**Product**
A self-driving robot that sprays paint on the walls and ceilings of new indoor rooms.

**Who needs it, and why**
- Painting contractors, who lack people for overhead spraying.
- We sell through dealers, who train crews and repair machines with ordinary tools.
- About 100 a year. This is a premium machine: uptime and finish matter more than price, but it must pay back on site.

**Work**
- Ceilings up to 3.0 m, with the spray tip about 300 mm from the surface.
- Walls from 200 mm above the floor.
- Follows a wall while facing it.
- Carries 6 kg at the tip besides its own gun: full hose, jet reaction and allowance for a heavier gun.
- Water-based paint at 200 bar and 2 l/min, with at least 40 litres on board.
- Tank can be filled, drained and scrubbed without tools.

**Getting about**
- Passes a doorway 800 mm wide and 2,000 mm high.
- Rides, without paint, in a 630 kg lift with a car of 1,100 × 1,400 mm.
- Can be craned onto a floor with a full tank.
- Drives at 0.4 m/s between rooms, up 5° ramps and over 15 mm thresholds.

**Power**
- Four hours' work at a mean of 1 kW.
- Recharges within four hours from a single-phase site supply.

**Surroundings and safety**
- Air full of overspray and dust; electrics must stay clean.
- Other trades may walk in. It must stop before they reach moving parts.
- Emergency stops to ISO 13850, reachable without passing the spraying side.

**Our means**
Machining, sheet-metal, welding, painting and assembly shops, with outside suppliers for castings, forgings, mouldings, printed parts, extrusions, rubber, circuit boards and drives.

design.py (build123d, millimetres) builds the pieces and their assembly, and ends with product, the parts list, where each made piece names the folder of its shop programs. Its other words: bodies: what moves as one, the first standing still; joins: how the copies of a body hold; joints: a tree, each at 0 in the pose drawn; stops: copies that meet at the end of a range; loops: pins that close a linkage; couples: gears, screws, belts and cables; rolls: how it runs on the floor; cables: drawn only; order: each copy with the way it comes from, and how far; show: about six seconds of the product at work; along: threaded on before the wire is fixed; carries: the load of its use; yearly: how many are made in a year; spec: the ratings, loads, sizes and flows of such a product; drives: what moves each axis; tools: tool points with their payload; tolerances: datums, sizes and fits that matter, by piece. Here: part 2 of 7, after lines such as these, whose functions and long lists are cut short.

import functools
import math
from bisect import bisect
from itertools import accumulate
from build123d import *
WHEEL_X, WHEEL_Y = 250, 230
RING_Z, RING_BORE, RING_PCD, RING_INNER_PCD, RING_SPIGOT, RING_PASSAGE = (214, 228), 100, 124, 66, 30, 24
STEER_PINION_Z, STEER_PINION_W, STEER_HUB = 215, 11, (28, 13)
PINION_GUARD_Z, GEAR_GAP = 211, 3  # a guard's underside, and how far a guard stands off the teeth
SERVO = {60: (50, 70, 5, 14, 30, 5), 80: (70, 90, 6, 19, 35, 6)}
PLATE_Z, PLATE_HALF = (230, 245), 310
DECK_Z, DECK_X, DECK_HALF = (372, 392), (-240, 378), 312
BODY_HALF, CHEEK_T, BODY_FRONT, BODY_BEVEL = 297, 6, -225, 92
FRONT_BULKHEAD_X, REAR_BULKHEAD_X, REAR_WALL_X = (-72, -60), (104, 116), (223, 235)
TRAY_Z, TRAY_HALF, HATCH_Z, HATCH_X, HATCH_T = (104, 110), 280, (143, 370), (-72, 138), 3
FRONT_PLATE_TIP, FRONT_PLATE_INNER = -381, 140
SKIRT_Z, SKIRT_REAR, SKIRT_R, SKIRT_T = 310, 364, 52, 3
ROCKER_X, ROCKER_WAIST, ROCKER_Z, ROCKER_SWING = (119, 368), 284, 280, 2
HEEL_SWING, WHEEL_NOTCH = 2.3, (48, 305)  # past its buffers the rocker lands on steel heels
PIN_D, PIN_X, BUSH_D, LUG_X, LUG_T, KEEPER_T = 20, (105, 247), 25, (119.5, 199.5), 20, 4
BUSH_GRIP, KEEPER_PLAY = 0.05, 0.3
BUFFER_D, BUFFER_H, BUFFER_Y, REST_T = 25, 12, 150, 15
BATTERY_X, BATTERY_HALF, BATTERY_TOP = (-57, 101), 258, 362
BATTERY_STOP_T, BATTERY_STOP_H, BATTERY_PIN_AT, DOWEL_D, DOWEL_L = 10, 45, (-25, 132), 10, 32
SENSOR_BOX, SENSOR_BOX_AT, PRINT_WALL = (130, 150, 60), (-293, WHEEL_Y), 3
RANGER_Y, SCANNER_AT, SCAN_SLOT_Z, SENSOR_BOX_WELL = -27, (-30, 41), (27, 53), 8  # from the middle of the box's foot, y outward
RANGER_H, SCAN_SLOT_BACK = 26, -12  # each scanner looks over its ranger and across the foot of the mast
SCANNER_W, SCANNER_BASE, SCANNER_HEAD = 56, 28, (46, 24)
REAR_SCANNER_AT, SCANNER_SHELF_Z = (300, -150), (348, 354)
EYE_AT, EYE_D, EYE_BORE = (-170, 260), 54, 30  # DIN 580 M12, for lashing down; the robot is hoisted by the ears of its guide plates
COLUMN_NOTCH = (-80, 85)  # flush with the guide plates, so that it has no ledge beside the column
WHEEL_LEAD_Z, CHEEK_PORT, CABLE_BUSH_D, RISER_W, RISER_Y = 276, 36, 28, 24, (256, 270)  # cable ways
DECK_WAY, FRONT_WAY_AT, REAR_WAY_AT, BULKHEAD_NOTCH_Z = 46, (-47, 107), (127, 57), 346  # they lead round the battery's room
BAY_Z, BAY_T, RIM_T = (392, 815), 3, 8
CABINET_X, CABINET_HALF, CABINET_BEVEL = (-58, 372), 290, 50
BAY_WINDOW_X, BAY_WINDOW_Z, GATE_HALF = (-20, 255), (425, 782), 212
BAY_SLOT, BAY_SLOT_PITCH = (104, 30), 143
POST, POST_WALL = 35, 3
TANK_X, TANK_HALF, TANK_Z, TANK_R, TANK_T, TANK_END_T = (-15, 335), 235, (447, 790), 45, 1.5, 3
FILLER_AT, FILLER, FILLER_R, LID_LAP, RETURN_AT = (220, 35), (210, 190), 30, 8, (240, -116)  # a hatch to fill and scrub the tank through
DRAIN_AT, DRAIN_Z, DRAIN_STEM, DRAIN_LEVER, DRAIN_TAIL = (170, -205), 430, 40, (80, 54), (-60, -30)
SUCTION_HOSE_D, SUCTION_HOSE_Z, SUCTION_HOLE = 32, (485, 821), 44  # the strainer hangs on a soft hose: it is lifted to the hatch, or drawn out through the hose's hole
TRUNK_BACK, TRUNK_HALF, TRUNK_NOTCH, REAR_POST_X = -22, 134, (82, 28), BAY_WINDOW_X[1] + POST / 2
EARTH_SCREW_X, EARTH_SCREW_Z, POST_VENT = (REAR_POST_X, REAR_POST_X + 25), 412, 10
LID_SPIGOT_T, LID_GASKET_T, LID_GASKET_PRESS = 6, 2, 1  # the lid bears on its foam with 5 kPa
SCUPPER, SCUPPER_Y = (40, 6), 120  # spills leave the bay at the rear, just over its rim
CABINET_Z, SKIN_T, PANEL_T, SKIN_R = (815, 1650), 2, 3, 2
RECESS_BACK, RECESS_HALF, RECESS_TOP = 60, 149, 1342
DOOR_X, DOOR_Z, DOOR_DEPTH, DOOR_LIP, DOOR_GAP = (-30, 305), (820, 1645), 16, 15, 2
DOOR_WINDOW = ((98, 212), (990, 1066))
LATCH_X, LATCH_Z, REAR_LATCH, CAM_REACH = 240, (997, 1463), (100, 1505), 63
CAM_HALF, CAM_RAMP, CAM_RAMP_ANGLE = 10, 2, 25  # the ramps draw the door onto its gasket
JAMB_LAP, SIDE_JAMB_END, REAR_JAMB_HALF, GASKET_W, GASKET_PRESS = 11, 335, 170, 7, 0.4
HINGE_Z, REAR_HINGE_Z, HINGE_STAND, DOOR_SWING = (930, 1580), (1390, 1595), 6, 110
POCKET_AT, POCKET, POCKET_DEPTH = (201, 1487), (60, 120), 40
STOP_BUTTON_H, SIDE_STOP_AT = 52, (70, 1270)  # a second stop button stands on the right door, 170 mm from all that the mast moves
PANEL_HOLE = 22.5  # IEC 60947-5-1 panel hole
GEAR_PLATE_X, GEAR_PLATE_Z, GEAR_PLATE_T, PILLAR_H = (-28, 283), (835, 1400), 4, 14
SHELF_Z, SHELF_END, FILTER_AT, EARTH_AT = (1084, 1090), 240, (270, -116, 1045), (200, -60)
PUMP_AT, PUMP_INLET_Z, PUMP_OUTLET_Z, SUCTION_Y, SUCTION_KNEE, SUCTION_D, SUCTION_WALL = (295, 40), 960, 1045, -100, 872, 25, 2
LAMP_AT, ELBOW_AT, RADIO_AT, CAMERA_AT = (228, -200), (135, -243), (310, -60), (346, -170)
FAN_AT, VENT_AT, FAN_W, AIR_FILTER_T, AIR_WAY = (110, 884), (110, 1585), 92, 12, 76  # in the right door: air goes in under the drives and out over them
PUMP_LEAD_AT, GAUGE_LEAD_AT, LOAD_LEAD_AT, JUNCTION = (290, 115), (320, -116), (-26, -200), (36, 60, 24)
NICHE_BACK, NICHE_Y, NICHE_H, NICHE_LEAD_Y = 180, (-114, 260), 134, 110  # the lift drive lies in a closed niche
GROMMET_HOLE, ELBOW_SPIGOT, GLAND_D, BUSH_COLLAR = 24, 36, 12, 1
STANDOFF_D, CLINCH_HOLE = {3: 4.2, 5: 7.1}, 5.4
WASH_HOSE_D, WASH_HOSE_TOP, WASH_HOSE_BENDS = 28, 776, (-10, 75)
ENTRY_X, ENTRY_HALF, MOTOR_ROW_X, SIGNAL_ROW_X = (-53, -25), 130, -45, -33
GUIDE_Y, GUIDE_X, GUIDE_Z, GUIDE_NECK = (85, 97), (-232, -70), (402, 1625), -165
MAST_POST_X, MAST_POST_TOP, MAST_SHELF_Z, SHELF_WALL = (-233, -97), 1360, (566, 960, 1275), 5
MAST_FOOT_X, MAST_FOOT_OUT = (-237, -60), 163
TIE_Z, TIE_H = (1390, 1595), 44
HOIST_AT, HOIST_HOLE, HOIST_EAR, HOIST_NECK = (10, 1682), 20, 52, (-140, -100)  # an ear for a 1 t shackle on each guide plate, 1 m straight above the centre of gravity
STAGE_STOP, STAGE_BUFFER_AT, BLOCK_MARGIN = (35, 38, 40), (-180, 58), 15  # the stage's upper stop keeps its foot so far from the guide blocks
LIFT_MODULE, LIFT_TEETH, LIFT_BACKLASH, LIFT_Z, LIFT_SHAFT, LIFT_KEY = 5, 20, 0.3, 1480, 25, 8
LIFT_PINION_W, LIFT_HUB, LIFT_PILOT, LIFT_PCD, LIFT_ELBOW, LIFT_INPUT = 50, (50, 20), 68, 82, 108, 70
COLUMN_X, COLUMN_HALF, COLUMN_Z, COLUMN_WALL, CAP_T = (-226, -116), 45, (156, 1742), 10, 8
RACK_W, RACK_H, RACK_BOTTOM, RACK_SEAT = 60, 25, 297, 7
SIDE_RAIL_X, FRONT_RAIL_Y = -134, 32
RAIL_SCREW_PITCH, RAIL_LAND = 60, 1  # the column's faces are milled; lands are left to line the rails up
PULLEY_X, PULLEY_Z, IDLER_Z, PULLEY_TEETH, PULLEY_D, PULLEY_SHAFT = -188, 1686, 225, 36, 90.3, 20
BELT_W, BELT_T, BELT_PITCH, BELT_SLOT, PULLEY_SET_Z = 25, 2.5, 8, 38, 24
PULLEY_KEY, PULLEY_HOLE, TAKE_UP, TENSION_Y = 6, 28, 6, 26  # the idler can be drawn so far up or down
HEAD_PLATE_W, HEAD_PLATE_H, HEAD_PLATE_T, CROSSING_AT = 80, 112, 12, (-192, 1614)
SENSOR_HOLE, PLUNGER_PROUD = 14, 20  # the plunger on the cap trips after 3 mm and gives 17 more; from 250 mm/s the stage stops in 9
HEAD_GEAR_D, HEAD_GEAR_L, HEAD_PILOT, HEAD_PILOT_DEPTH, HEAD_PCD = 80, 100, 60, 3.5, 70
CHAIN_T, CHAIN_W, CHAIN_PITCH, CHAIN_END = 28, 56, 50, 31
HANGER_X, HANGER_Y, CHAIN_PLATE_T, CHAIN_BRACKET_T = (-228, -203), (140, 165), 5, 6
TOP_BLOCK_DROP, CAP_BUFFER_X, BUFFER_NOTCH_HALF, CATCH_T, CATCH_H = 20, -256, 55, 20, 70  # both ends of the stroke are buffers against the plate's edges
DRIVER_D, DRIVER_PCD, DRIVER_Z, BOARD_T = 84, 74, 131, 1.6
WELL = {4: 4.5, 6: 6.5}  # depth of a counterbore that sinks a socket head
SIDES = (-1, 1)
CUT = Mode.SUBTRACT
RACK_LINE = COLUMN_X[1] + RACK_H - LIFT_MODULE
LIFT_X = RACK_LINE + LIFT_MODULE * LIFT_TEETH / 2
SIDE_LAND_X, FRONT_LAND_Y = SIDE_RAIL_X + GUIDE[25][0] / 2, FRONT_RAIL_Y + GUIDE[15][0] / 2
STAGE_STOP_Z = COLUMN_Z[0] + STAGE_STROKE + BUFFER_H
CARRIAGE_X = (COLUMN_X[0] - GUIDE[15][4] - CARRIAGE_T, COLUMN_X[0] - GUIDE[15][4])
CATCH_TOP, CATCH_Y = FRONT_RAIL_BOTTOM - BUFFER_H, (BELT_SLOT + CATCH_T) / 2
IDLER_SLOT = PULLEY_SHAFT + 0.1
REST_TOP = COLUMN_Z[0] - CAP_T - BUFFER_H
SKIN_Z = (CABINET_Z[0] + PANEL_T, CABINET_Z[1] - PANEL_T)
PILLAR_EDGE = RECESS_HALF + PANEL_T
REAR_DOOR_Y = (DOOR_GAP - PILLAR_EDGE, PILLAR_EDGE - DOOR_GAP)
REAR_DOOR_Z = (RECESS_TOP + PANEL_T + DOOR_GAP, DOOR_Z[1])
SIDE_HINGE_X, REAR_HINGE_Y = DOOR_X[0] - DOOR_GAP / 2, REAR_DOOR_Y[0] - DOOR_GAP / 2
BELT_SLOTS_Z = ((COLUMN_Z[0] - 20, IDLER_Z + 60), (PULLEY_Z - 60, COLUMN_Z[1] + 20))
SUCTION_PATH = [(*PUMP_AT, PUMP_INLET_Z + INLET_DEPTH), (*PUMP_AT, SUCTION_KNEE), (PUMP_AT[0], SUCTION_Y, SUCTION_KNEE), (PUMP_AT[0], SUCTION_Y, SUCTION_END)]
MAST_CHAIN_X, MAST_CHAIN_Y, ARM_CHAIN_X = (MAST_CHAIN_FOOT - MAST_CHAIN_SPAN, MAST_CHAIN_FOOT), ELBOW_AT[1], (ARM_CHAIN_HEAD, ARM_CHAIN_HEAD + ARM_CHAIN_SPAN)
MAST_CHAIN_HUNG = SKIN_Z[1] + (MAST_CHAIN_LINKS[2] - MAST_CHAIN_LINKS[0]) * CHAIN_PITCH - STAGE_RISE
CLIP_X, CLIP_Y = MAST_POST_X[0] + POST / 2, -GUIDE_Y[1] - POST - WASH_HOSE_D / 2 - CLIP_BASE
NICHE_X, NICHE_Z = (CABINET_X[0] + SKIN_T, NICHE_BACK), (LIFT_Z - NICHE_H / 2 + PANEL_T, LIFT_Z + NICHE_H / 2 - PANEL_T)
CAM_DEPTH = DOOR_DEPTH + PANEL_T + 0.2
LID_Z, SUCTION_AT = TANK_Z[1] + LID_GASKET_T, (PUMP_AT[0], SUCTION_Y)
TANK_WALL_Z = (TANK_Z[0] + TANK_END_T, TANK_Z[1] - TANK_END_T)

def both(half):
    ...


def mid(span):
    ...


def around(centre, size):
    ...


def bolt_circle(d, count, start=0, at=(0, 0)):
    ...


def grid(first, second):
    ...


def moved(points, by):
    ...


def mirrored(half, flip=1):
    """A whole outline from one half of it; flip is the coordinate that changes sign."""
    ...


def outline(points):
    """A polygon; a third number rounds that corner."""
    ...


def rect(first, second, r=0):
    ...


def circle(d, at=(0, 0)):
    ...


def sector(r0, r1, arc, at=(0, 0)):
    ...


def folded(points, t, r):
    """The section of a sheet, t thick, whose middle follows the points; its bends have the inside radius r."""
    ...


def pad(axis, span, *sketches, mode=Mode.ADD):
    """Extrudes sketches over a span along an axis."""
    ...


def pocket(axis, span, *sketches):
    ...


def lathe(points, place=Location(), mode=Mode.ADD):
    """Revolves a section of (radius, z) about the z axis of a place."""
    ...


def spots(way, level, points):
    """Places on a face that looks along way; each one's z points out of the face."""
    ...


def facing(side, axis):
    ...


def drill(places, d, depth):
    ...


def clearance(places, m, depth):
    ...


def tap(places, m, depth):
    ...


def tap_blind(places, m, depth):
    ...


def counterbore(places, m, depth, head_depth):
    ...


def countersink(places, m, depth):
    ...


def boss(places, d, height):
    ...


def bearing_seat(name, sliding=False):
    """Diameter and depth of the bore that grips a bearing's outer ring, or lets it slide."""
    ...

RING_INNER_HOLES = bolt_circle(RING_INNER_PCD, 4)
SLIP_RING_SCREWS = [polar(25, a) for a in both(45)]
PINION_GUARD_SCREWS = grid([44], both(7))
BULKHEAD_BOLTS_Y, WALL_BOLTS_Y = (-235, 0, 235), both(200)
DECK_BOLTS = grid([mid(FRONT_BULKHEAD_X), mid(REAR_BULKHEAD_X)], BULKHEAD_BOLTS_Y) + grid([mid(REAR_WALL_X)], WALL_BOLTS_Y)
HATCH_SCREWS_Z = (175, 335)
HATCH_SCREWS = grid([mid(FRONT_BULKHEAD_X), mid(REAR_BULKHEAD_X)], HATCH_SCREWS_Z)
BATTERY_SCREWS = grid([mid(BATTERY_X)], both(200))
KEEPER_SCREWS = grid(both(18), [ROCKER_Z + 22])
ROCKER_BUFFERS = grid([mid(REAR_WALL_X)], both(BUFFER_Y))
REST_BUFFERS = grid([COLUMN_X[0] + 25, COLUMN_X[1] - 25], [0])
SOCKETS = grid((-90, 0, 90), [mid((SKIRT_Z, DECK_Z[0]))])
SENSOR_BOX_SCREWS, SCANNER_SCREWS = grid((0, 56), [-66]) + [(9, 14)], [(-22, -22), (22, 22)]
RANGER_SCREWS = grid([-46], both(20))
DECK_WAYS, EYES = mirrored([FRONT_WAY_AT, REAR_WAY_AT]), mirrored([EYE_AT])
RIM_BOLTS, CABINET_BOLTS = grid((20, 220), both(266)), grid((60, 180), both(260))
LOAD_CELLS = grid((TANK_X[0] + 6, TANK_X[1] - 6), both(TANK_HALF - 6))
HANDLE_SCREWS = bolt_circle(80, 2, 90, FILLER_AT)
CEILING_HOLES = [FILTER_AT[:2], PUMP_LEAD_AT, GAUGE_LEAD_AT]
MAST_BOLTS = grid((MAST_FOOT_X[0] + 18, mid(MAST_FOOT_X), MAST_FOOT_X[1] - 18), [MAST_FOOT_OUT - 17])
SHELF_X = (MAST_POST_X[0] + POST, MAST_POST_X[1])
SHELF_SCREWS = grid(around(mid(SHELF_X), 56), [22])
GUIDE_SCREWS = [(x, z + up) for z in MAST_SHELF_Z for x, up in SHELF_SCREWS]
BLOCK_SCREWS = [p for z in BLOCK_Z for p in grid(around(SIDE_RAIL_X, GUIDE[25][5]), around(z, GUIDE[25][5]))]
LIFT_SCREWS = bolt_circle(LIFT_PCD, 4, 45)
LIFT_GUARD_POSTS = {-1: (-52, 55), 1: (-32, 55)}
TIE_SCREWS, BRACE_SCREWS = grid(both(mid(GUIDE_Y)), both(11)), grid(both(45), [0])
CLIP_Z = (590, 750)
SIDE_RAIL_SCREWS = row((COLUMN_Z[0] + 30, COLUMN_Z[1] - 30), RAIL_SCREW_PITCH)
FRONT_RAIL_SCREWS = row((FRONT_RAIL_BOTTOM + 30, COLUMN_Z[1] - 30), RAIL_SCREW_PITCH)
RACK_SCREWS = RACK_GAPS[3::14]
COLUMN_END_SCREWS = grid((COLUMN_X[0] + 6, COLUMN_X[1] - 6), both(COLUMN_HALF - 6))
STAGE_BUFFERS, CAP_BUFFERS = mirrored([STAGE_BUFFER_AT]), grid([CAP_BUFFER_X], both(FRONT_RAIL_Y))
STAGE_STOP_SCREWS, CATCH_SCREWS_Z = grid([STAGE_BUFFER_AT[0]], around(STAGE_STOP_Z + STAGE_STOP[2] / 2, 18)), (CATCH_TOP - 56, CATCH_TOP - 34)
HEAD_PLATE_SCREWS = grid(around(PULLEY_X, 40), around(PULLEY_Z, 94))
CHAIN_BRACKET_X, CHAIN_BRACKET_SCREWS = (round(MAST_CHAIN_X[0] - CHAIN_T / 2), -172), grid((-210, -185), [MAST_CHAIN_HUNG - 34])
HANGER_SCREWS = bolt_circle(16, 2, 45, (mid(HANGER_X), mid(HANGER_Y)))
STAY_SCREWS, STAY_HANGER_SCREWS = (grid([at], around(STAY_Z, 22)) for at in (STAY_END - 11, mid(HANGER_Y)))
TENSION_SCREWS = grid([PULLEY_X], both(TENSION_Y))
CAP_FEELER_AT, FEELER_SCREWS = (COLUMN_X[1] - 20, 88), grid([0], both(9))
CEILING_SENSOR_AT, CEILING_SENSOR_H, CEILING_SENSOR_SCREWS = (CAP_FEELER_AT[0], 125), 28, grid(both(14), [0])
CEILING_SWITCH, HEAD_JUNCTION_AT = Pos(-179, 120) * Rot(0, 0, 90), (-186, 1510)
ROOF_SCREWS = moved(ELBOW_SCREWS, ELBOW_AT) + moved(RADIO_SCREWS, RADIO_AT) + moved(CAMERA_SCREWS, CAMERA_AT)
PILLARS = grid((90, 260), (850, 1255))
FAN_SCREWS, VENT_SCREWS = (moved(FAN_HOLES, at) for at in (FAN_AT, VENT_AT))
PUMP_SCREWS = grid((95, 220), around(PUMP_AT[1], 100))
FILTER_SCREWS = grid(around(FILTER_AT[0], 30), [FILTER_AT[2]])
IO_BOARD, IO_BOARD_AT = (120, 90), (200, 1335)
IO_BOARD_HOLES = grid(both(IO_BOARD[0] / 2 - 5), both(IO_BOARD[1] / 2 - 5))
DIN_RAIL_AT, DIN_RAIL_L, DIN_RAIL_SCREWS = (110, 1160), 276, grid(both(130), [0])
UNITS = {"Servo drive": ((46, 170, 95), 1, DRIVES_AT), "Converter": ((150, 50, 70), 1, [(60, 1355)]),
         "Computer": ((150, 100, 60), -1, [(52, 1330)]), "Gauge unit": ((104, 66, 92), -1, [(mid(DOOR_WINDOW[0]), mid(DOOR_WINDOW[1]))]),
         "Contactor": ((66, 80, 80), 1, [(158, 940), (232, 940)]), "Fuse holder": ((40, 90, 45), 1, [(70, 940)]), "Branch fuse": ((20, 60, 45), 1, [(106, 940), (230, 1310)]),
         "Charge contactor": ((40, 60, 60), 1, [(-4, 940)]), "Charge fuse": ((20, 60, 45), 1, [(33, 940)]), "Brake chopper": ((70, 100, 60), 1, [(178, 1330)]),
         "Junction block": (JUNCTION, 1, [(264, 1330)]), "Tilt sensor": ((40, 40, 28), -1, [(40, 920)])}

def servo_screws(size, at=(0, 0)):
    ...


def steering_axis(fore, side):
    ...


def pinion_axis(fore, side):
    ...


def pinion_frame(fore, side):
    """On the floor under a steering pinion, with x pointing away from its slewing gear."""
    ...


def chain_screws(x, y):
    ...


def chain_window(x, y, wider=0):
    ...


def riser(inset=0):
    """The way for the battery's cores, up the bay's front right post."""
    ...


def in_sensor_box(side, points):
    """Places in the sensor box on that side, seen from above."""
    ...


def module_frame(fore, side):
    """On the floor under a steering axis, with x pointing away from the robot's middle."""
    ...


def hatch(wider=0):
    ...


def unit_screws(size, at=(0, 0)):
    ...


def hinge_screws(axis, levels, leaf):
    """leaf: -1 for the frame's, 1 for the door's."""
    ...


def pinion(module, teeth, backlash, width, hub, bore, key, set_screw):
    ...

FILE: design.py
# ======== Base


def steering_holes(fore, side):
    """What a wheel plate has for one slewing ring and its gearmotor."""
    t = PLATE_Z[1] - PLATE_Z[0]
    pocket("z", PLATE_Z, circle(RING_SPIGOT + 0.4, steering_axis(fore, side)), circle(SERVO[60][0] + 0.4, pinion_axis(fore, side)))
    countersink(spots("+z", PLATE_Z[1], moved(RING_INNER_HOLES, steering_axis(fore, side))), 8, t)
    countersink(spots("-z", PLATE_Z[0], servo_screws(60, pinion_axis(fore, side))), 5, t)
    tap([pinion_frame(fore, side) * place for place in spots("-z", PLATE_Z[0], PINION_GUARD_SCREWS)], 4, t)
    tap([module_frame(fore, side) * place for place in spots("+z", PLATE_Z[1], SLIP_RING_SCREWS)], 4, t)


def front_plate(side):
    motor_at, (ranger_at, scanner_at) = pinion_axis(-1, side), in_sensor_box(side, [(0, RANGER_Y), SCANNER_AT])
    edge = [(FRONT_PLATE_TIP, FRONT_PLATE_INNER, 25), (FRONT_BULKHEAD_X[0], FRONT_PLATE_INNER), (FRONT_BULKHEAD_X[0], BODY_HALF),
            (BODY_FRONT + BODY_BEVEL, BODY_HALF), (-200, PLATE_HALF), (FRONT_PLATE_TIP, PLATE_HALF, 25)]
    with BuildPart() as part:
        pad("z", PLATE_Z, outline([(p[0], side * p[1], *p[2:]) for p in edge]))
        steering_holes(-1, side)
        pocket("z", PLATE_Z, rect(around(motor_at[0], STEER_HUB[0] + 2), (0, motor_at[1])))
        clearance(spots("-z", PLATE_Z[0], moved(RANGER_SCREWS, ranger_at)), 4, PLATE_Z[1] - PLATE_Z[0])
        tap(spots("+z", PLATE_Z[1], in_sensor_box(side, SENSOR_BOX_SCREWS) + moved(SCANNER_SCREWS, scanner_at)), 4, PLATE_Z[1] - PLATE_Z[0])
    return part.part


def make_front_plate_left():
    return front_plate(-1)


def make_front_plate_right():
    return front_plate(1)


def make_bulkhead():
    """From x = 0."""
    t = FRONT_BULKHEAD_X[1] - FRONT_BULKHEAD_X[0]
    with BuildPart() as part:
        pad("x", (0, t), outline(mirrored([(TRAY_HALF, TRAY_Z[1]), (BODY_HALF, HATCH_Z[0]), (BODY_HALF, DECK_Z[0])], 0)))
        pocket("x", (0, t), circle(PIN_D + 0.3, (0, ROCKER_Z)), *(rect(around(y, DECK_WAY), (BULKHEAD_NOTCH_Z, DECK_Z[1]), 3) for y in both(FRONT_WAY_AT[1])))  # pin and cables
        tap_blind(spots("+z", DECK_Z[0], grid([t / 2], BULKHEAD_BOLTS_Y)), 8, 18)
        for side in SIDES:
            tap_blind(spots(facing(side, "y"), side * BODY_HALF, grid([t / 2], HATCH_SCREWS_Z)), 5, 10)
    return part.part


def make_battery_tray():
    with BuildPart() as part:
        pad("z", TRAY_Z, rect((FRONT_BULKHEAD_X[0] - 6, REAR_BULKHEAD_X[1]), both(TRAY_HALF), 3))
        clearance(spots("-z", TRAY_Z[0], BATTERY_SCREWS), 6, TRAY_Z[1] - TRAY_Z[0])
    return part.part


def make_battery_stop():
    """Its dowel is off centre, so the battery goes home one way round only."""
    y = (BATTERY_HALF, BATTERY_HALF + BATTERY_STOP_T)
    with BuildPart() as part:
        pad("y", y, rect(BATTERY_X, (TRAY_Z[1], TRAY_Z[1] + BATTERY_STOP_H), 2))
        drill(spots("+y", y[1], [BATTERY_PIN_AT]), DOWEL_D, BATTERY_STOP_T)
    return part.part


def front_cheek(side):
    y, x = BODY_HALF - CHEEK_T / 2, BODY_FRONT + CHEEK_T / 2
    path = [(FRONT_BULKHEAD_X[0], y), (x + BODY_BEVEL - 2, y), (x, y - BODY_BEVEL + 2), (x, COLUMN_NOTCH[1] + 7)]
    port = Plane((path[2][0] + WHEEL_Y - path[2][1], side * WHEEL_Y, WHEEL_LEAD_Z + 2), z_dir=(-1, side, 0)).offset(CHEEK_T)
    with BuildPart() as part:
        pad("z", (PLATE_Z[1], DECK_Z[0]), folded([(a, side * b) for a, b in path], CHEEK_T, 8))
        drill([port.location], CHEEK_PORT, 2 * CHEEK_T)  # cables
        pocket("z", (DECK_Z[0] - CHEEK_T, DECK_Z[0]), Pos(EYE_AT[0], side * EYE_AT[1]) * Rot(0, 0, 45) * rect(both(10), both(10)))  # room for the eye bolt's tip
    return part.part


def make_front_cheek_left():
    return front_cheek(-1)


def make_front_cheek_right():
    return front_cheek(1)


def make_rear_cheek():
    """From y = 0."""
    with BuildPart() as part:
        pad("y", (0, CHEEK_T), rect((REAR_BULKHEAD_X[1], REAR_WALL_X[1]), (PLATE_Z[1] - 3, DECK_Z[0]), 2))
    return part.part


def make_rear_wall():
    half, t, notch = BODY_HALF - CHEEK_T, REAR_WALL_X[1] - REAR_WALL_X[0], around(WHEEL_Y, WHEEL_NOTCH[0])
    stop_z = round(PLATE_Z[1] + BUFFER_H + (BUFFER_Y + BUFFER_D / 2) * math.sin(math.radians(ROCKER_SWING)), 1)
    heel_z = round(PLATE_Z[1] + ROCKER_WAIST * math.sin(math.radians(HEEL_SWING)), 1)
    with BuildPart() as part:
        pad("x", REAR_WALL_X, outline(mirrored([(30, PLATE_Z[1] + 6), (50, stop_z), (notch[0], stop_z), (notch[0], WHEEL_NOTCH[1], 8), (notch[1], WHEEL_NOTCH[1], 8),
                                                (notch[1], heel_z), (half, heel_z), (half, DECK_Z[0])], 0)))
        pocket("x", REAR_WALL_X, circle(PIN_D + 0.3, (0, ROCKER_Z)), *(circle(CABLE_BUSH_D, at) for at in SOCKETS))  # pin and cables
        tap(spots("+x", REAR_WALL_X[1], KEEPER_SCREWS), 6, t)
        tap_blind(spots("+z", DECK_Z[0], grid([mid(REAR_WALL_X)], WALL_BOLTS_Y)), 8, 18)
    return part.part


def make_scanner_shelf():
    x, y = REAR_SCANNER_AT
    with BuildPart() as part:
        pad("z", SCANNER_SHELF_Z, rect((REAR_WALL_X[1], x + SCANNER_W / 2 + 4), around(y, SCANNER_W + 8), 2))
        tap(spots("+z", SCANNER_SHELF_Z[1], [(x + a, y - b) for a, b in SCANNER_SCREWS]), 4, SCANNER_SHELF_Z[1] - SCANNER_SHELF_Z[0])
    return part.part


def make_rear_skirt():
    y, x = BODY_HALF - SKIRT_T / 2, SKIRT_REAR - SKIRT_T / 2
    with BuildPart() as part:
        pad("z", (SKIRT_Z, DECK_Z[0]), folded(mirrored([(REAR_WALL_X[1], -y), (x, -y)]), SKIRT_T, SKIRT_R))
        drill(spots("+x", SKIRT_REAR, SOCKETS), PANEL_HOLE, SKIRT_T)
    return part.part


def make_column_rest():
    with BuildPart() as part:
        pad("z", (REST_TOP - REST_T, REST_TOP), outline(mirrored([(FRONT_BULKHEAD_X[0], 70), (COLUMN_X[0], 30, 10)])))
        tap(spots("+z", REST_TOP, REST_BUFFERS), 6, REST_T)
    return part.part


def make_battery_door():
    """From y = 0."""
    with BuildPart() as part:
        pad("y", (0, HATCH_T), rect(HATCH_X, HATCH_Z, 3))
        clearance(spots("+y", HATCH_T, HATCH_SCREWS), 5, HATCH_T)
    return part.part


def make_rocker_plate():
    step = REAR_WALL_X[1] + 6
    with BuildPart() as part:
        pad("z", PLATE_Z, outline(mirrored([(ROCKER_X[0], ROCKER_WAIST, 10), (step, ROCKER_WAIST, 3), (step, PLATE_HALF, 8), (ROCKER_X[1], PLATE_HALF, 50)])))
        for side in SIDES:
            steering_holes(1, side)
        tap(spots("+z", PLATE_Z[1], ROCKER_BUFFERS), 6, PLATE_Z[1] - PLATE_Z[0])
    return part.part


def make_rocker_lug():
    """From x = 0."""
    with BuildPart() as part:
        pad("x", (0, LUG_T), outline(mirrored([(45, PLATE_Z[1]), (25, ROCKER_Z + 32, 20)], 0)))
        drill(spots("+x", LUG_T, [(0, ROCKER_Z)]), BUSH_D, LUG_T)
    return part.part


def make_rocker_pin():
    r, length, groove = PIN_D / 2 - 0.03, PIN_X[1] - PIN_X[0], around(REAR_WALL_X[1] + KEEPER_T / 2 - PIN_X[0], KEEPER_T + 2 * KEEPER_PLAY)
    with BuildPart() as part:
        lathe([(0, 0), (r - 1, 0), (r, 1), (r, groove[0]), (r - 3, groove[0]), (r - 3, groove[1]), (r, groove[1]), (r, length - 1), (r - 1, length), (0, length)])
    return part.part


def make_pin_keeper():
    x = (REAR_WALL_X[1], REAR_WALL_X[1] + KEEPER_T)
    with BuildPart() as part:
        pad("x", x, rect(both(29), (ROCKER_Z - 8, ROCKER_Z + 33), 4))
        pocket("x", x, rect(around(0, PIN_D - 5.6), (ROCKER_Z - 30, ROCKER_Z + PIN_D / 2 - 2.8), PIN_D / 2 - 2.8))
        clearance(spots("+x", x[1], KEEPER_SCREWS), 6, KEEPER_T)
    return part.part


def make_deck():
    t = DECK_Z[1] - DECK_Z[0]
    with BuildPart() as part:
        pad("z", DECK_Z, outline(mirrored([(*COLUMN_NOTCH, 20), (DECK_X[0], COLUMN_NOTCH[1], 5), (DECK_X[0], DECK_HALF, 35), (DECK_X[1], DECK_HALF, 65)])))
        pocket("z", DECK_Z, riser(-2), *(rect(around(x, DECK_WAY), around(y, DECK_WAY), 3) for x, y in DECK_WAYS))
        countersink(spots("+z", DECK_Z[1], DECK_BOLTS), 8, t)
        tap(spots("+z", DECK_Z[1], RIM_BOLTS + LOAD_CELLS), 8, t)
        tap(spots("+z", DECK_Z[1], mirrored(MAST_BOLTS) + EYES), 12, t)
    return part.part


def open_box(size, corner, screws):
    """A printed box on z = 0, open below, with a post for each screw."""
    length, width, height = size
    with BuildPart() as part:
        pad("z", (0, height), rect(around(0, length), around(0, width), corner))
        fillet(part.edges().group_by(Axis.Z)[-1], 3)
        pocket("z", (0, height - PRINT_WALL), rect(around(0, length - 2 * PRINT_WALL), around(0, width - 2 * PRINT_WALL), corner - PRINT_WALL))
        boss(spots("-z", 0, screws), 17, height - PRINT_WALL)
    return part.part


def sensor_box(side):
    """The ranger looks out at the front; the scanner's window runs from the inner side, round the front and the outer side, to the rear."""
    length, width, height = SENSOR_BOX
    outward, screws = lambda *span: [side * y for y in span], [(x, side * y) for x, y in SENSOR_BOX_SCREWS]
    with BuildPart() as part:
        add(open_box(SENSOR_BOX, 6, screws))
        counterbore(spots("+z", height, screws), 4, height, SENSOR_BOX_WELL)
        pocket("x", (-length / 2, PRINT_WALL - length / 2), rect(around(side * RANGER_Y, 52), (4, RANGER_H - 3), 3))
        pocket("z", SCAN_SLOT_Z, rect((-length, SCAN_SLOT_BACK), both(width)), rect(both(length), outward(SCANNER_AT[1] + 9, width)))
        pocket("x", (length / 2 - PRINT_WALL, length / 2), rect(outward(-10, 26), (16, height - 5), 4))  # cables
    return part.part


def make_sensor_box():
    return sensor_box(-1)


def make_sensor_box_right():
    return sensor_box(1)


# ======== Paint bay and tank


def cabinet_half(inset):
    """The +y half of the cabinet's plan, so far inside its skin."""
    y, x, bevel = CABINET_HALF - inset, CABINET_X[1] - inset, CABINET_BEVEL - inset * (2 - math.sqrt(2))
    return [(CABINET_X[0] + inset, y), (x - bevel, y), (x, y - bevel)]


def bay_side(side):
    """About the middle of its height; the left one is drawn turned over."""
    front, rear, corner = cabinet_half(BAY_T / 2)
    height, window = BAY_Z[1] - BAY_Z[0], BAY_WINDOW_Z[1] - BAY_WINDOW_Z[0]
    bevel = Plane((mid((rear[0], corner[0])), mid((rear[1], corner[1])), 0), x_dir=(0, 0, 1), z_dir=(1, 1, 0))
    with BuildPart() as part:
        pad("z", around(0, height), folded([(CABINET_X[0], front[1]), rear, corner, (corner[0], GATE_HALF + 8)], BAY_T, 3))
        pocket("y", around(front[1], BAY_T), rect(BAY_WINDOW_X, around(0, window), 3))
        with BuildSketch(bevel):
            with GridLocations(BAY_SLOT_PITCH, 0, 3, 1):
                SlotOverall(*BAY_SLOT)
        extrude(amount=BAY_T, both=True, mode=CUT)
        drill(spots("+y", CABINET_HALF, grid(EARTH_SCREW_X, [side * (EARTH_SCREW_Z - mid(BAY_Z))])), CLINCH_HOLE, BAY_T)
    return part.part


def make_bay_side():
    return bay_side(-1)


def make_bay_side_right():
    return bay_side(1)


def make_bay_front():
    x = (CABINET_X[0], CABINET_X[0] + BAY_T)
    with BuildPart() as part:
        pad("x", x, rect(both(CABINET_HALF - BAY_T), BAY_Z))
        pocket("x", x, circle(WASH_HOSE_D + 2, (CLIP_Y, DRAIN_Z)))
    return part.part


def make_cable_trunk():
    x, y = TRUNK_BACK - SKIN_T / 2, TRUNK_HALF - SKIN_T / 2
    with BuildPart() as part:
        pad("z", BAY_Z, folded(mirrored([(CABINET_X[0] + BAY_T, -y), (x, -y)]), SKIN_T, SKIN_R))
        pocket("x", around(x, SKIN_T), rect(both(TRUNK_NOTCH[0]), around(BAY_Z[0], 2 * TRUNK_NOTCH[1]), 5))
    return part.part


def make_bay_gate():
    x, edge, bar = (CABINET_X[1] - BAY_T, CABINET_X[1]), GATE_HALF + 8, (714, 742)
    with BuildPart() as part:
        pad("x", x, rect(both(edge), BAY_Z))
        pocket("x", x, rect(both(GATE_HALF), (BAY_WINDOW_Z[0], bar[0]), 25), rect(both(GATE_HALF - 12), (bar[1], BAY_Z[1] - 8), 15))
        pocket("x", x, *(rect(around(y, SCUPPER[0]), (BAY_Z[0] + RIM_T, BAY_Z[0] + RIM_T + SCUPPER[1]), 2) for y in both(SCUPPER_Y)))
    return part.part


def make_bay_rim():
    """From z = 0; one lies on the deck and one carries the cabinet."""
    front, rear, corner = cabinet_half(BAY_T)
    inner = (TANK_X[1] + 11, TANK_HALF + 11)
    with BuildPart() as part:
        pad("z", (0, RIM_T), outline(mirrored([(*inner, 10), (front[0], inner[1]), front, (*rear, 4), (*corner, 4)])))
        pocket("z", (0, RIM_T), riser())
        clearance(spots("+z", RIM_T, RIM_BOLTS), 8, RIM_T)
        tap(spots("+z", RIM_T, CABINET_BOLTS), 8, RIM_T)
    return part.part


def square_tube(length):
    with BuildPart() as part:
        pad("z", (0, length), rect(around(0, POST), around(0, POST), POST_WALL + 1))
        pocket("z", (0, length), rect(around(0, POST - 2 * POST_WALL), around(0, POST - 2 * POST_WALL), 1))
    return part.part


def make_bay_post():
    """Its hole vents it while it is welded shut; in a rear post it also takes the nut of an earth screw."""
    with BuildPart() as part:
        add(square_tube(BAY_Z[1] - BAY_Z[0] - 2 * RIM_T))
        drill(spots("+y", POST / 2, [(0, EARTH_SCREW_Z - BAY_Z[0] - RIM_T)]), POST_VENT, POST_WALL)
    return part.part


def make_tank_wall():
    """The +y half, about the tank's middle."""
    x, y = (TANK_X[1] - TANK_X[0] - TANK_T) / 2, TANK_HALF - TANK_T / 2
    with BuildPart() as part:
        pad("z", TANK_WALL_Z, folded(mirrored([(-x, 0), (-x, y)], 0), TANK_T, TANK_R - TANK_T))
    return part.part


def make_tank_bottom():
    z = (TANK_Z[0], TANK_WALL_Z[0])
    with BuildPart() as part:
        pad("z", z, rect((TANK_X[0] - 3, TANK_X[1] + 3), both(TANK_HALF + 3), 9))
        clearance(spots("+z", z[1], LOAD_CELLS), 6, TANK_END_T)
        pocket("z", z, circle(20, DRAIN_AT))
    return part.part


def make_tank_top():
    z = (TANK_WALL_Z[1], TANK_Z[1])
    with BuildPart() as part:
        pad("z", z, rect(TANK_X, both(TANK_HALF), TANK_R))
        pocket("z", z, hatch(), circle(SUCTION_HOLE, SUCTION_AT), circle(GROMMET_HOLE, RETURN_AT))
    return part.part


def make_tank_lid():
    z = (LID_Z, LID_Z + TANK_END_T)
    with BuildPart() as part:
        pad("z", z, hatch(LID_LAP))
        clearance(spots("+z", z[1], HANDLE_SCREWS), 5, TANK_END_T)
    return part.part


def make_lid_spigot():
    with BuildPart() as part:
        pad("z", (LID_Z - LID_SPIGOT_T, LID_Z), hatch(-1))
        clearance(spots("+z", LID_Z, HANDLE_SCREWS), 5, LID_SPIGOT_T)
    return part.part


def hose(points, bend_r, d, wall):
    """A tube along a path with rounded corners."""
    with BuildPart() as part:
        with BuildLine() as path:
            FilletPolyline(*points, radius=bend_r)
        with BuildSketch(Plane(points[0], z_dir=Vector(points[1]) - Vector(points[0]))):
            Circle(d / 2)
            Circle(d / 2 - wall, mode=CUT)
        sweep(path=path.wire())
    return part.part


def make_suction_tube():
    return hose(SUCTION_PATH, 2 * SUCTION_D, SUCTION_D, SUCTION_WALL)


# ======== Cabinet


def cabinet_plan():
    front, rear, corner = cabinet_half(0)
    return [(*front, 4), (*rear, 4), (*corner, 4)]


def make_cabinet_floor():
    z = (CABINET_Z[0], SKIN_Z[0])
    with BuildPart() as part:
        pad("z", z, outline(mirrored(cabinet_plan() + [(CABINET_X[1], RECESS_HALF), (RECESS_BACK, RECESS_HALF)])))
        clearance(spots("+z", z[1], CABINET_BOLTS), 8, PANEL_T)
        pocket("z", z, riser(-0.2), rect(ENTRY_X, both(ENTRY_HALF), 3), circle(GROMMET_HOLE, LOAD_LEAD_AT))  # cables
    return part.part

def make_cabinet_front():
    x, y = CABINET_X[0] + SKIN_T / 2, CABINET_HALF - SKIN_T / 2
    wall = around(x, SKIN_T)
    with BuildPart() as part:
        pad("z", SKIN_Z, folded(mirrored([(DOOR_X[0] - DOOR_GAP, -y), (x, -y)]), SKIN_T, SKIN_R))
        pocket("x", wall, rect((NICHE_Y[0] + PANEL_T, NICHE_Y[1] - PANEL_T), NICHE_Z, 2))
        clearance(spots("-x", wall[0], moved(BRACE_SCREWS, (0, TIE_Z[1]))), 8, SKIN_T)
        for side in SIDES:
            drill(spots(facing(side, "y"), side * CABINET_HALF, hinge_screws(SIDE_HINGE_X, HINGE_Z, -1)), CLINCH_HOLE, SKIN_T)
    return part.part


def make_niche_wall():
    back, (left, right) = NICHE_BACK - PANEL_T / 2, (NICHE_Y[0] + PANEL_T / 2, NICHE_Y[1] - PANEL_T / 2)
    with BuildPart() as part:
        pad("z", NICHE_Z, folded([(NICHE_X[0], left), (back, left), (back, right), (NICHE_X[0], right)], PANEL_T, PANEL_T))
        pocket("x", around(back, PANEL_T), circle(GROMMET_HOLE, (NICHE_LEAD_Y, LIFT_Z)))
    return part.part


def make_niche_plate():
    """From z = 0; one is the niche's floor and one its ceiling."""
    (front, back), (left, right), r = NICHE_X, NICHE_Y, 2 * PANEL_T
    with BuildPart() as part:
        pad("z", (0, PANEL_T), outline([(front, left), (back, left, r), (back, right, r), (front, right)]))
    return part.part


def pillar(side):
    _, rear, corner = cabinet_half(SKIN_T / 2)
    path = [(DOOR_X[1] + DOOR_GAP, rear[1]), rear, corner, (corner[0], PILLAR_EDGE)]
    with BuildPart() as part:
        pad("z", SKIN_Z, folded([(x, side * y) for x, y in path], SKIN_T, SKIN_R))
        pocket("x", around(corner[0], SKIN_T), rect(around(side * POCKET_AT[0], POCKET[0] - 4), around(POCKET_AT[1], POCKET[1] - 4), 2))
        if side < 0:
            drill(spots("+x", CABINET_X[1], hinge_screws(REAR_HINGE_Y, REAR_HINGE_Z, -1)), CLINCH_HOLE, SKIN_T)
    return part.part


def make_pillar_left():
    return pillar(-1)


def make_pillar_right():
    return pillar(1)


def make_pocket_wall():
    with BuildPart() as part:
        pad("x", (0, POCKET_DEPTH), rect(around(0, POCKET[0]), around(0, POCKET[1]), 4))
        pocket("x", (0, POCKET_DEPTH), rect(around(0, POCKET[0] - 4), around(0, POCKET[1] - 4), 2))
    return part.part


def make_pocket_back():
    with BuildPart() as part:
        pad("x", (-SKIN_T, 0), rect(around(0, POCKET[0]), around(0, POCKET[1]), 4))
        pocket("x", (-SKIN_T, 0), circle(PANEL_HOLE, (0, 10)))
    return part.part


def make_recess_side():
    """From y = 0."""
    with BuildPart() as part:
        pad("y", (0, PANEL_T), rect((RECESS_BACK - PANEL_T, CABINET_X[1]), (SKIN_Z[0], RECESS_TOP)))
        drill(spots("+y", PANEL_T, PILLARS), STANDOFF_D[5], PANEL_T)
        clearance(spots("+y", PANEL_T, FILTER_SCREWS), 6, PANEL_T)
    return part.part


def make_recess_back():
    with BuildPart() as part:
        pad("x", (RECESS_BACK - PANEL_T, RECESS_BACK), rect(both(RECESS_HALF), (SKIN_Z[0], RECESS_TOP)))
    return part.part


def make_recess_ceiling():
    z = (RECESS_TOP, RECESS_TOP + PANEL_T)
    with BuildPart() as part:
        pad("z", z, rect((RECESS_BACK - PANEL_T, CABINET_X[1]), both(PILLAR_EDGE)), rect((CABINET_X[1] - DOOR_DEPTH - PANEL_T, CABINET_X[1] - SKIN_T), both(REAR_JAMB_HALF)))
        pocket("z", z, *(circle(GROMMET_HOLE, p) for p in CEILING_HOLES))  # paint hose and cables
    return part.part


def make_pump_shelf():
    with BuildPart() as part:
        pad("z", SHELF_Z, rect((RECESS_BACK, SHELF_END), both(RECESS_HALF)))
        clearance(spots("+z", SHELF_Z[1], PUMP_SCREWS), 8, SHELF_Z[1] - SHELF_Z[0])
        tap(spots("+z", SHELF_Z[1], [EARTH_AT]), 5, SHELF_Z[1] - SHELF_Z[0])
    return part.part


def make_roof():
    z, chain = (SKIN_Z[1], CABINET_Z[1]), (MAST_CHAIN_X[1], MAST_CHAIN_Y)
    with BuildPart() as part:
        pad("z", z, outline(mirrored(cabinet_plan())), rect((chain[0] - CHAIN_T / 2, 0), around(chain[1], CHAIN_W + 8), 4))
        pocket("z", z, chain_window(*chain), circle(PANEL_HOLE, LAMP_AT), circle(ELBOW_SPIGOT + 1, ELBOW_AT), *(circle(GLAND_D + 1, at) for at in (RADIO_AT, CAMERA_AT)))
        clearance(spots("+z", z[1], chain_screws(*chain)), 5, PANEL_T)
        drill(spots("+z", z[1], ROOF_SCREWS), CLINCH_HOLE, PANEL_T)
    return part.part


def doorway(width, height, inset):
    """So far inside a door's edges."""
    return rect(*((start + inset, end - inset) for start, end in (width, height)), 3)


def make_side_jamb():
    """A frame behind the door, from y = 0."""
    with BuildPart() as part:
        pad("y", (0, PANEL_T), rect((CABINET_X[0] + SKIN_T, SIDE_JAMB_END), SKIN_Z))
        pocket("y", (0, PANEL_T), doorway(DOOR_X, DOOR_Z, JAMB_LAP))
    return part.part


def make_rear_jamb():
    """A frame behind the door, whose face is on y = 0; its flanges reach out to the pillars."""
    x, y = REAR_JAMB_HALF - PANEL_T / 2, DOOR_DEPTH + PANEL_T / 2
    with BuildPart() as part:
        pad("z", (RECESS_TOP + PANEL_T, SKIN_Z[1]), folded(mirrored([(-x, SKIN_T), (-x, y)], 0), PANEL_T, PANEL_T))
        pocket("y", around(y, PANEL_T), doorway(REAR_DOOR_Y, REAR_DOOR_Z, JAMB_LAP))
    return part.part


def door(width, height, side, hinges_z, latches):
    """A pan with its face on y = 0 that looks to that side, hinged at the low end of its width."""
    face, lip, t, relief = -side * SKIN_T / 2, -side * DOOR_LIP, SKIN_T, SKIN_T + SKIN_R + 1
    out = facing(side, "y")
    with BuildPart() as part:
        pad("z", (height[0] + relief, height[1] - relief), folded([(width[0] + t / 2, lip), (width[0] + t / 2, face), (width[1] - t / 2, face), (width[1] - t / 2, lip)], t, SKIN_R))
        pad("x", (width[0] + relief, width[1] - relief), folded([(lip, height[0] + t / 2), (face, height[0] + t / 2), (face, height[1] - t / 2), (lip, height[1] - t / 2)], t, SKIN_R))
        drill(spots(out, 0, latches), PANEL_HOLE, t)
        drill(spots(out, 0, hinge_screws(width[0] - DOOR_GAP / 2, hinges_z, 1)), CLINCH_HOLE, t)
    return part.part


def make_door_left():
    with BuildPart() as part:
        add(door(DOOR_X, DOOR_Z, -1, HINGE_Z, grid([LATCH_X], LATCH_Z)))
        pocket("y", (0, SKIN_T), rect(*DOOR_WINDOW, 3))
    return part.part


def make_door_right():
    with BuildPart() as part:
        add(door(DOOR_X, DOOR_Z, 1, HINGE_Z, grid([LATCH_X], LATCH_Z)))
        pocket("y", (-SKIN_T, 0), circle(PANEL_HOLE, SIDE_STOP_AT), *(rect(around(x, AIR_WAY), around(z, AIR_WAY), 8) for x, z in (FAN_AT, VENT_AT)))
        clearance(spots("+y", 0, FAN_SCREWS + VENT_SCREWS), 4, SKIN_T)
    return part.part


def make_door_rear():
    return door(REAR_DOOR_Y, REAR_DOOR_Z, -1, REAR_HINGE_Z, [REAR_LATCH])


def make_window_pane():
    with BuildPart() as part:
        pad("y", (SKIN_T, SKIN_T + PANEL_T), rect(*((a - 8, b + 8) for a, b in DOOR_WINDOW), 4))
    return part.part


def make_latch_cam():
    """Origin on the door's face, z outward."""
    x, z, flat = (-CAM_HALF, CAM_REACH), (-CAM_DEPTH - PANEL_T, -CAM_DEPTH), CAM_HALF - CAM_RAMP / math.tan(math.radians(CAM_RAMP_ANGLE))
    with BuildPart() as part:
        pad("z", z, rect(x, both(CAM_HALF), 6))
        pocket("z", z, rect(both(4.1), both(4.1)))
        pocket("x", x, *(outline([(side * flat, z[1]), (side * CAM_HALF, z[1] - CAM_RAMP), (side * CAM_HALF, z[1])]) for side in SIDES))
    return part.part


def gear_plate(side):
    """From y = 0."""
    t = GEAR_PLATE_T
    with BuildPart() as part:
        pad("y", (0, t), rect(GEAR_PLATE_X, GEAR_PLATE_Z, 5))
        clearance(spots("+y", t, PILLARS), 5, t)
        tap(spots("+y", t, [p for size, on, places in UNITS.values() if on == side for at in places for p in unit_screws(size, at)]), 4, t)
        if side < 0:
            tap(spots("+y", t, moved(DIN_RAIL_SCREWS, DIN_RAIL_AT)), 4, t)
            drill(spots("+y", t, moved(IO_BOARD_HOLES, IO_BOARD_AT)), STANDOFF_D[3], t)
    return part.part


def make_drive_plate():
    return gear_plate(1)


def make_control_plate():
    return gear_plate(-1)


def make_io_board():
    with BuildPart() as part:
        pad("z", (0, BOARD_T), rect(around(0, IO_BOARD[0]), around(0, IO_BOARD[1])))
        drill(spots("+z", BOARD_T, IO_BOARD_HOLES), 3.2, BOARD_T)
    return part.part


# ======== Fixed mast


def make_mast_foot():
    """The right one, about the middle of its thickness; turned over, it is the left one."""
    t = GUIDE_Z[0] - DECK_Z[1]
    with BuildPart() as part:
        pad("z", around(0, t), rect(MAST_FOOT_X, (GUIDE_Y[0], MAST_FOOT_OUT), 5))
        clearance(spots("+z", t / 2, MAST_BOLTS), 12, t)
        pocket("z", around(0, t), *(circle(14, (x + POST / 2, GUIDE_Y[1] + POST / 2)) for x in MAST_POST_X))  # vents
    return part.part


def make_mast_post():
    return square_tube(MAST_POST_TOP - GUIDE_Z[0])


def make_clip_post():
    with BuildPart() as part:
        add(square_tube(MAST_POST_TOP - GUIDE_Z[0]))
        tap(spots("-y", -POST / 2, [(0, z - GUIDE_Z[0]) for z in CLIP_Z]), 3, POST_WALL)
    return part.part


def make_mast_shelf():
    """An angle about the middle of its length, with its back on y = 0."""
    with BuildPart() as part:
        pad("x", around(0, SHELF_X[1] - SHELF_X[0]), outline([(0, 0), (POST, 0), (POST, SHELF_WALL), (SHELF_WALL, SHELF_WALL), (SHELF_WALL, POST), (0, POST)]))
        clearance(spots("+y", SHELF_WALL, moved(SHELF_SCREWS, (-mid(SHELF_X), 0))), 8, SHELF_WALL)
    return part.part


def make_guide_plate():
    """From y = 0."""
    t, ear = GUIDE_Y[1] - GUIDE_Y[0], around(LIFT_Z, 104)
    (low, high), tip = around(HOIST_AT[1], HOIST_EAR), HOIST_AT[0] + HOIST_EAR / 2
    hoist = [(GUIDE_X[1], low, 12), (tip, low, 24), (tip, high, 24), (HOIST_NECK[1], high, 30), (HOIST_NECK[0], GUIDE_Z[1], 10)]
    with BuildPart() as part:
        pad("y", (0, t), outline([(GUIDE_X[0], GUIDE_Z[0]), (GUIDE_X[1], GUIDE_Z[0]), (GUIDE_X[1], ear[0], 5), (LIFT_X + 52, ear[0], 40), (LIFT_X + 52, ear[1], 40), (GUIDE_X[1], ear[1], 5),
                                  *hoist, (GUIDE_NECK, GUIDE_Z[1], 6), (GUIDE_NECK, MAST_POST_TOP, 20), (GUIDE_X[0], MAST_POST_TOP, 6)]))
        pocket("y", (0, t), circle(LIFT_PILOT + 0.3, (LIFT_X, LIFT_Z)), circle(HOIST_HOLE, HOIST_AT))
        clearance(spots("+y", t, BLOCK_SCREWS + moved(LIFT_SCREWS, (LIFT_X, LIFT_Z))), 6, t)
        clearance(spots("+y", t, moved(mirrored(list(LIFT_GUARD_POSTS.values())), (LIFT_X, LIFT_Z))), 4, t)
        tap(spots("+y", t, GUIDE_SCREWS), 8, t)
        clearance(spots("+y", t, STAGE_STOP_SCREWS), 8, t)
        tap_blind(spots("+x", GUIDE_X[1], [(t / 2, z + up) for z in TIE_Z for _, up in TIE_SCREWS[:2]]), 6, 16)
    return part.part


def make_stage_stop():
    """From y = 0; a buffer on the column's foot meets its underside."""
    width, reach, height = STAGE_STOP
    with BuildPart() as part:
        pad("y", (0, reach), rect(around(STAGE_BUFFER_AT[0], width), (STAGE_STOP_Z, STAGE_STOP_Z + height)))
        tap_blind(spots("-y", 0, STAGE_STOP_SCREWS), 8, 20)
    return part.part


def make_mast_tie():
    """Its screws have play and are tightened last, so the guide blocks alone set the plates' spacing."""
    x = (GUIDE_X[1], CABINET_X[0])
    with BuildPart() as part:
        pad("x", x, rect(both(GUIDE_Y[1] + 5), around(0, TIE_H), 4))
        counterbore(spots("+x", x[1], TIE_SCREWS), 6, x[1] - x[0], WELL[6])
        tap(spots("+x", x[1], BRACE_SCREWS), 8, x[1] - x[0])
    return part.part


def make_lift_pinion():
    return pinion(LIFT_MODULE, LIFT_TEETH, LIFT_BACKLASH, LIFT_PINION_W, LIFT_HUB, LIFT_SHAFT, LIFT_KEY, 8)


def make_lift_guard():
    """The upper half, from the pinion's axis; turned over, it is the lower one. Its cheeks reach past the rack's teeth."""
    r, half, front = LIFT_MODULE * (LIFT_TEETH + 2) / 2 + GEAR_GAP, RACK_W / 2 + GEAR_GAP, COLUMN_X[1] + 8 - LIFT_X
    hub_r, hub_end = LIFT_HUB[0] / 2 + GEAR_GAP, LIFT_PINION_W / 2 + LIFT_HUB[1] + GEAR_GAP
    hood = lambda size: outline([(front, 0), (size, 0), (size, size, size), (front, size)])
    with BuildPart() as part:
        pad("y", both(half + PRINT_WALL), hood(r + PRINT_WALL))
        pad("y", both(hub_end + PRINT_WALL), sector(LIFT_SHAFT / 2, hub_r + PRINT_WALL, (0, 180)))
        pocket("y", both(half), hood(r))
        pocket("y", both(half), rect((front, RACK_LINE + LIFT_MODULE + GEAR_GAP - LIFT_X), (0, r + PRINT_WALL)))
        pocket("y", both(hub_end), circle(2 * hub_r))
        pocket("y", both(hub_end + PRINT_WALL), circle(LIFT_SHAFT + 2 * GEAR_GAP))
        for side, at in LIFT_GUARD_POSTS.items():
            end = spots(facing(side, "y"), side * GUIDE_Y[0], [at])
            boss(end, 11, GUIDE_Y[0] - half)
            drill(end, 3.4, 16)
    return part.part


def make_bearing_cartridge():
    """Its flange from z = 0, its spigot toward -z; it seats a 6005 bearing."""
    spigot, rim, seat = LIFT_PILOT / 2, LIFT_PCD / 2 + 7, bearing_seat("6005")[0] / 2
    with BuildPart() as part:
        lathe([(20.5, 10), (20.5, 0), (seat, 0), (seat, -11.5), (seat + 0.5, -12), (spigot - 0.5, -12), (spigot, -11.5), (spigot, 0), (rim, 0), (rim, 9), (rim - 1, 10)])
        tap(spots("+z", 10, LIFT_SCREWS), 6, 10)
    return part.part


# ======== Moving column


def make_column():
    half, wall = COLUMN_HALF, COLUMN_WALL
    with BuildPart() as part:
        pad("z", COLUMN_Z, rect(COLUMN_X, both(half)))
        pad("z", COLUMN_Z, rect((SIDE_LAND_X, COLUMN_X[1]), both(half + RAIL_LAND)), rect((COLUMN_X[0] - RAIL_LAND, COLUMN_X[0]), (FRONT_LAND_Y, half)))
        pocket("z", COLUMN_Z, rect((COLUMN_X[0] + wall, COLUMN_X[1] - wall), both(half - wall)))
        pocket("x", (COLUMN_X[0], COLUMN_X[0] + wall), *(rect(around(0, BELT_SLOT), span, 8) for span in BELT_SLOTS_Z))
        tap(spots("-x", COLUMN_X[0], grid(both(FRONT_RAIL_Y), FRONT_RAIL_SCREWS)), 4, wall)
        tap(spots("-x", COLUMN_X[0], grid(both(CATCH_Y), CATCH_SCREWS_Z)), 8, wall)
        tap(spots("+x", COLUMN_X[1], grid([0], RACK_SCREWS)), 6, wall)
        tap(spots("+y", half, unit_screws(JUNCTION, HEAD_JUNCTION_AT)), 4, wall)
        for side in SIDES:
            out = facing(side, "y")
            tap(spots(out, side * half, grid([SIDE_RAIL_X], SIDE_RAIL_SCREWS) + HEAD_PLATE_SCREWS + (CHAIN_BRACKET_SCREWS if side < 0 else STAY_SCREWS)), 6, wall)
            drill(spots(out, side * half, [CROSSING_AT]), CABLE_BUSH_D, wall)
            drill(spots(out, side * half, [(PULLEY_X, PULLEY_Z)]), PULLEY_HOLE, wall)
            pocket("y", (side * (half - wall), side * half), rect(around(PULLEY_X, IDLER_SLOT), around(IDLER_Z, IDLER_SLOT + 2 * TAKE_UP), IDLER_SLOT / 2))
            tap_blind(spots(facing(side, "z"), COLUMN_Z[side > 0], COLUMN_END_SCREWS), 6, 14)
    return part.part


def make_column_cap():
    z, nose = (COLUMN_Z[1], COLUMN_Z[1] + CAP_T), CARRIAGE_X[0]
    with BuildPart() as part:
        pad("z", z, rect((nose, COLUMN_X[1] + 4), both(COLUMN_HALF + 4), 5), rect((HANGER_X[0] - 2, HANGER_X[1] + 2), (0, HANGER_Y[1] + 2), 4))
        pad("z", z, rect((HANGER_X[0], CAP_FEELER_AT[0] + 20), (0, CEILING_SENSOR_AT[1] + 18), 4))
        pocket("z", z, circle(SENSOR_HOLE, CEILING_SENSOR_AT), CEILING_SWITCH * circle(SENSOR_HOLE))
        tap([CEILING_SWITCH * place for place in spots("+z", z[1], CEILING_SENSOR_SCREWS)], 4, CAP_T)
        countersink(spots("+z", z[1], COLUMN_END_SCREWS), 6, CAP_T)
        countersink(spots("+z", z[1], HANGER_SCREWS), 5, CAP_T)
        tap(spots("+z", z[1], moved(FEELER_SCREWS, CAP_FEELER_AT) + moved(CEILING_SENSOR_SCREWS, CEILING_SENSOR_AT)), 4, CAP_T)
        tap(spots("+z", z[1], CAP_BUFFERS), 6, CAP_T)
    return part.part


def make_column_foot():
    """Its ears carry the buffers for the top of the stroke."""
    z = (COLUMN_Z[0] - CAP_T, COLUMN_Z[0])
    with BuildPart() as part:
        pad("z", z, rect((COLUMN_X[0] - 4, COLUMN_X[1] + 4), both(STAGE_BUFFER_AT[1] + BUFFER_D / 2), 6))
        countersink(spots("-z", z[0], COLUMN_END_SCREWS), 6, CAP_T)
        clearance(spots("-z", z[0], TENSION_SCREWS), 6, CAP_T)
        tap(spots("+z", z[1], STAGE_BUFFERS), 6, CAP_T)
    return part.part


def make_carriage_catch():
    """About the middle of its thickness; it stands an upright buffer under the carriage plate."""
    back, knee, nose, low = COLUMN_X[0], COLUMN_X[0] - CATCH_T, mid(CARRIAGE_X) - BUFFER_D / 2, CATCH_TOP - CATCH_H
    with BuildPart() as part:
        pad("y", around(0, CATCH_T), outline([(back, low), (back, CATCH_TOP), (nose, CATCH_TOP), (nose, CATCH_TOP - CATCH_T, 4), (knee, CATCH_TOP - CATCH_T, 4), (knee, low, 4)]))
        clearance(spots("-x", knee, grid([0], CATCH_SCREWS_Z)), 8, CATCH_T)
        tap_blind(spots("+z", CATCH_TOP, [(mid(CARRIAGE_X), 0)]), 6, 10)
    return part.part


def head_plate(seat_d, seat_depth):
    """Origin on the pulley's axis, y upward, the seat toward +z."""
    origin, t = (-PULLEY_X, -PULLEY_Z), HEAD_PLATE_T
    with BuildPart() as part:
        pad("z", (0, t), rect(around(0, HEAD_PLATE_W), around(0, HEAD_PLATE_H), 6))
        drill(spots("+z", t, [(0, 0)]), 27, t)
        drill(spots("+z", t, [(0, 0)]), seat_d, seat_depth)
        clearance(spots("+z", t, moved(HEAD_PLATE_SCREWS, origin)), 6, t)
    return part.part


def make_motor_plate():
    with BuildPart() as part:
        add(head_plate(HEAD_PILOT, HEAD_PILOT_DEPTH))
        countersink(spots("-z", 0, bolt_circle(HEAD_PCD, 4, 45)), 6, HEAD_PLATE_T)
    return part.part


def make_bearing_plate():
    return head_plate(*bearing_seat("6804"))


def make_idler_axle():
    """About its middle; two screws draw it down its slots, toward -y, to tighten the belt."""
    r, half = PULLEY_SHAFT / 2 - 0.02, COLUMN_HALF
    with BuildPart() as part:
        lathe(mirrored([(0, half), (r - 1, half), (r, half - 1)]))
        tap(spots("-y", -r, grid([0], both(TENSION_Y))), 6, 2 * r)
    return part.part


def make_chain_bracket():
    t, chain = CHAIN_BRACKET_T, (MAST_CHAIN_X[0], MAST_CHAIN_Y)
    y, z = -COLUMN_HALF - t / 2, MAST_CHAIN_HUNG + t / 2
    with BuildPart() as part:
        pad("x", (COLUMN_X[0] + 2, CHAIN_BRACKET_X[1]), folded([(y, MAST_CHAIN_HUNG - 48), (y, z), (-GUIDE_Y[1], z)], t, t))
        pad("z", around(z, t), rect(CHAIN_BRACKET_X, (chain[1] - CHAIN_W / 2 - 4, -70), 4))
        pocket("z", around(z, t), chain_window(*chain))
        clearance(spots("+z", z + t / 2, chain_screws(*chain)), 5, t)
        clearance(spots("-y", y - t / 2, CHAIN_BRACKET_SCREWS), 6, t)
    return part.part
